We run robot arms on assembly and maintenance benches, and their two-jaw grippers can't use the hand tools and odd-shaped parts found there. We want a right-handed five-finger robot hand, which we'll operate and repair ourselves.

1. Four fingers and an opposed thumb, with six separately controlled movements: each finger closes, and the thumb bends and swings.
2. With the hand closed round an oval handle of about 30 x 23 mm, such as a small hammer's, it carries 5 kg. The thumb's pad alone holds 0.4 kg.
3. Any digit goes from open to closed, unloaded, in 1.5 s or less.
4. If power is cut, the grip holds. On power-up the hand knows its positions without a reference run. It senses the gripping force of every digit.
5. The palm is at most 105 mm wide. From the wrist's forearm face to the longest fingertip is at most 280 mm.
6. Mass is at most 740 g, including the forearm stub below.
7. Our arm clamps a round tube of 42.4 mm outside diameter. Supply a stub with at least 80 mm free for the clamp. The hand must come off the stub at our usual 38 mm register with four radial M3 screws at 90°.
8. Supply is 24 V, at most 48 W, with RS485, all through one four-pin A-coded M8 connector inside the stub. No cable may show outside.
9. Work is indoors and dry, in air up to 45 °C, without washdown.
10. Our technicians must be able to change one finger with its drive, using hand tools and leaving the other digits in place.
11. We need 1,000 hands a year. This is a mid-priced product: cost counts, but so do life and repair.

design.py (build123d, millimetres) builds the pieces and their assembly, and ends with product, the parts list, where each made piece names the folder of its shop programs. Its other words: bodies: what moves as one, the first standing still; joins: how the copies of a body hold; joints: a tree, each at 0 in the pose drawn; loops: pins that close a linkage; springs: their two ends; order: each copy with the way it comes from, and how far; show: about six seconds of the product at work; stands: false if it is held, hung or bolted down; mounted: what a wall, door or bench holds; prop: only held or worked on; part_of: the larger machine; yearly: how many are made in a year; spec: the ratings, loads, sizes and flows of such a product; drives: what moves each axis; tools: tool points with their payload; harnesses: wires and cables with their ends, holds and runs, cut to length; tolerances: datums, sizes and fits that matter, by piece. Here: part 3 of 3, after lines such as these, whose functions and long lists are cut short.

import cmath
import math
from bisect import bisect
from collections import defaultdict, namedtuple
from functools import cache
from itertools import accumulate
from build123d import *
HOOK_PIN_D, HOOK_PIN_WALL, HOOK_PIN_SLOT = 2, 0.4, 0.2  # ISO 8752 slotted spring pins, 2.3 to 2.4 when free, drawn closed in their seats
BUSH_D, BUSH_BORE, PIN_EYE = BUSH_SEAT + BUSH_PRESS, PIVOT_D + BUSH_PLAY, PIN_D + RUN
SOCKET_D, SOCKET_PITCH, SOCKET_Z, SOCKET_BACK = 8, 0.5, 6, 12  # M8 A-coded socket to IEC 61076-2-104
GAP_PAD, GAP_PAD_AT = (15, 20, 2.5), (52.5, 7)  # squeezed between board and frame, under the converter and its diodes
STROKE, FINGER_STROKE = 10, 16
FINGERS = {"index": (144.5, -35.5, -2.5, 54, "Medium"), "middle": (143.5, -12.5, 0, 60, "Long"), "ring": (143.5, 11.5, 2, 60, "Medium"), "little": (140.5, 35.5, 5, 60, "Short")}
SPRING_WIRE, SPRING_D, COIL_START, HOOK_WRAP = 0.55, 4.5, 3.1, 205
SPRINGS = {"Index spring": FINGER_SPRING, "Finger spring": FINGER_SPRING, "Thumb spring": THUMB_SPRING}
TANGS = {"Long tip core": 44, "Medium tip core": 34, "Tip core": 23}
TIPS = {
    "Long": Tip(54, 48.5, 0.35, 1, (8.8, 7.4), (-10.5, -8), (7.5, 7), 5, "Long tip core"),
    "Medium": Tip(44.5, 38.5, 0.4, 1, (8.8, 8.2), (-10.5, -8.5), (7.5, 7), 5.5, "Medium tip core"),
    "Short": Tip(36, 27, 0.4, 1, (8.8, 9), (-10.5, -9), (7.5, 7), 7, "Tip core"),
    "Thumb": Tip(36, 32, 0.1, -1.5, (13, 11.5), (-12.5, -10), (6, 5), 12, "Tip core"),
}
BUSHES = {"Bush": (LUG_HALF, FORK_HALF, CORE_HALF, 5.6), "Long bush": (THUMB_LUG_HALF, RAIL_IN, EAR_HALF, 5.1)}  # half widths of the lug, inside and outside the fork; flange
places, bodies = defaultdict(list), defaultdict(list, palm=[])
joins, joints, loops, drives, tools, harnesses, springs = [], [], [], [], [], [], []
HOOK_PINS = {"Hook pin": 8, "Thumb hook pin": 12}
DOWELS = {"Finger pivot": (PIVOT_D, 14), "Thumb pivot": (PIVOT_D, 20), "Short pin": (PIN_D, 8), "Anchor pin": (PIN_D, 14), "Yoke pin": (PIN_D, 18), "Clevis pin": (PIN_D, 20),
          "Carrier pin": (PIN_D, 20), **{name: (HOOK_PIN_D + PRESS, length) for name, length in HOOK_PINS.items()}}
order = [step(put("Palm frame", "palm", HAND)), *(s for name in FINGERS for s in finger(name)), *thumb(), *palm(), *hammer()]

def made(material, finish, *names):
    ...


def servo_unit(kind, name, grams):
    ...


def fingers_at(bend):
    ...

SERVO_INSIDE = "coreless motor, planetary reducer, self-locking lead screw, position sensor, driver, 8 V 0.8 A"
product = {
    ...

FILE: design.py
    "pieces": {
        **made("PC-ABS", "#e6e7ee plastic", "Palm shell", "Back shell", "First cover", "Second cover", "Thumb housing", "Thumb lid", "Thumb second cover", *(f"{kind} tip cover" for kind in TIPS)),
        **made("rubber NBR", "black rubber", "Palm pad", "Grip pad", "Crook pad", *(f"{kind} tip pad" for kind in TIPS)),
        **made("aluminium 7075-T6", "aluminium", "Knuckle bracket", "First core", "Second core", *TANGS, "Thumb yoke", "Thumb carrier", "Thumb core", "Thumb clevis"),
        **made("aluminium 6061-T6", "black anodised aluminium", "Palm frame", "Wrist adapter", "Tail post"),
        **made("aluminium 6061-T6", "#ec8a55 anodised aluminium", "Wrist ring"),
        **made("aluminium 6061-T6", "#d9dadf paint", "Forearm tube"),
        **made("spring steel", "nickel", "First link", "Tip link", "Thumb link", "Thumb tip link"),
        **made("stainless steel 420", "stainless steel", "Swing shaft"),
        **made("brass C360", "brass", "Rod end"),
        **made("phosphor bronze", "bronze", *BUSHES),
        **made("FR4", "green plastic", "Main board"),
        **servo_unit("Finger", f"folded micro linear servo actuator 105 N 13 mm/s with force sensor, stroke {FINGER_STROKE} mm ({SERVO_INSIDE})", 36),
        **servo_unit("Thumb", f"folded micro linear servo actuator 105 N 13 mm/s with force sensor, low lead outlet, stroke {FINGER_STROKE} mm ({SERVO_INSIDE})", 36),
        **servo_unit("Swing", f"folded micro linear servo actuator 105 N 13 mm/s, stroke {STROKE} mm ({SERVO_INSIDE})", 30),
        "Wrist socket": {"bought": "M8 4-pin panel socket with leads, 30 V 4 A", "material": "brass C360", "finish": "nickel", "grams": 6,
                         "threads": [{"male": True, "d": SOCKET_D, "pitch": SOCKET_PITCH, "from": [0, 0, 0], "to": [0, 0, 7]}]},
        "Bearing inner ring": {"bought": "flanged ball bearing F623ZZ 3x10x4", "material": "bearing steel 100Cr6", "finish": "steel", "grams": 0.5},
        "Bearing outer ring": {"bought": "flanged ball bearing F623ZZ 3x10x4", "material": "bearing steel 100Cr6", "finish": "steel", "grams": 1.3},
        **{name: {"bought": f"extension spring, music wire {SPRING_WIRE}, outer {SPRING_D}, {coils} coils, free length {free} inside the hooks, {rate} N/mm", "material": "spring steel", "finish": "steel", "grams": 0.4}
           for name, (coils, free, rate) in SPRINGS.items()},
        **{name: {"bought": f"hardened dowel pin ISO 8734 A, {d} h6 x {length}, 60 HRC", "material": "bearing steel 100Cr6", "finish": "steel"} for name, (d, length) in DOWELS.items() if name not in HOOK_PINS},
        **{name: {"bought": f"slotted spring pin ISO 8752, {HOOK_PIN_D} x {length}", "material": "spring steel", "finish": "steel"} for name, length in HOOK_PINS.items()},
        "Lead clip": {"bought": "self-adhesive nylon cable clip for 2.5 mm", "material": "PA6", "finish": "black plastic", "grams": 0.1},
        "Thermal gap pad": {"bought": "self-adhesive silicone thermal pad {} x {} x {}, 3 W/mK, 30 Shore 00".format(*GAP_PAD), "material": "silicone", "finish": "grey rubber", "grams": 2.2},
        "Shaft clip": {"bought": "DIN6799 2.3"},
        # Machine screws have a nylon locking patch, and the push rods' studs are set with threadlocker
        "Cover screw": {"bought": "ISO10642 M2x5", "finish": "stainless steel"},
        "Post screw": {"bought": "ISO10642 M2.5x8"},
        "Small screw": {"bought": "ISO4762 M2x6"},
        "Foot screw": {"bought": "ISO4762 M2.5x8"},
        "Set screw": {"bought": "ISO4026 M2x3"},
        "Ledge screw": {"bought": "ISO7380 M3x10"},
        "Wrist screw": {"bought": "ISO4762 M3x8", "finish": "stainless steel"},
        "Tip screw": {"bought": "TAPPING 2.2x9.5"},
        "Shell screw": {"bought": "TAPPING 2.2x13"},
        "Housing screw": {"bought": "TAPPING 2.2x16"},
        "Hammer handle": {"bought": "cobbler's hammer", "material": "ash", "finish": "ash", "grams": 85, "prop": True},
        "Hammer head": {"bought": "cobbler's hammer", "material": "steel C45", "finish": "steel", "grams": 290, "prop": True},
    },
    "tolerances": {name: {"features": [{"at": [BUSH_D / 2, 0, 1], "size": "h6"}]} for name in BUSHES},
    "bodies": bodies,
    "joins": joins,
    "joints": joints,
    "loops": loops,
    "springs": springs,
    # Torques hold at the mean lever, and one servo works three coupled joints: at stall, less the spring, a fingertip gives 6 N open to 9 N and more closed, a finger 22 N on the handle, the thumb 11 to 16 N
    "drives": drives,
    "tools": tools,
    "harnesses": harnesses,
    "order": order,
    "show": [
        {"move": {**fingers_at(45), "thumb": -20}, "seconds": 0.6},
        {"move": {"hammer": 180}, "seconds": 0.7},
        {"move": {**fingers_at(-10), "thumb": -24, "swing": 68}, "seconds": 1.3},
        {"move": {"ring": 0, "little": 0}, "seconds": 1.6},
        {"move": {**fingers_at(25), "swing": 0}, "seconds": 1},
        {"move": {**fingers_at(45), "thumb": -20}, "seconds": 0.6},
        {"move": {"hammer": 0}, "seconds": 0.8},
        {"move": {**dict.fromkeys(FINGERS, 0), "thumb": 0}, "seconds": 0.8},
        {"move": {"index": fingers_at(59.5)["index"]}, "seconds": 0.4},
    ],
    "stands": False,
    "mounted": ["Forearm tube-1"],
    "part_of": "robot arm",
    "spec": {"grams": 740, "volts": 24, "watts": 48},
}
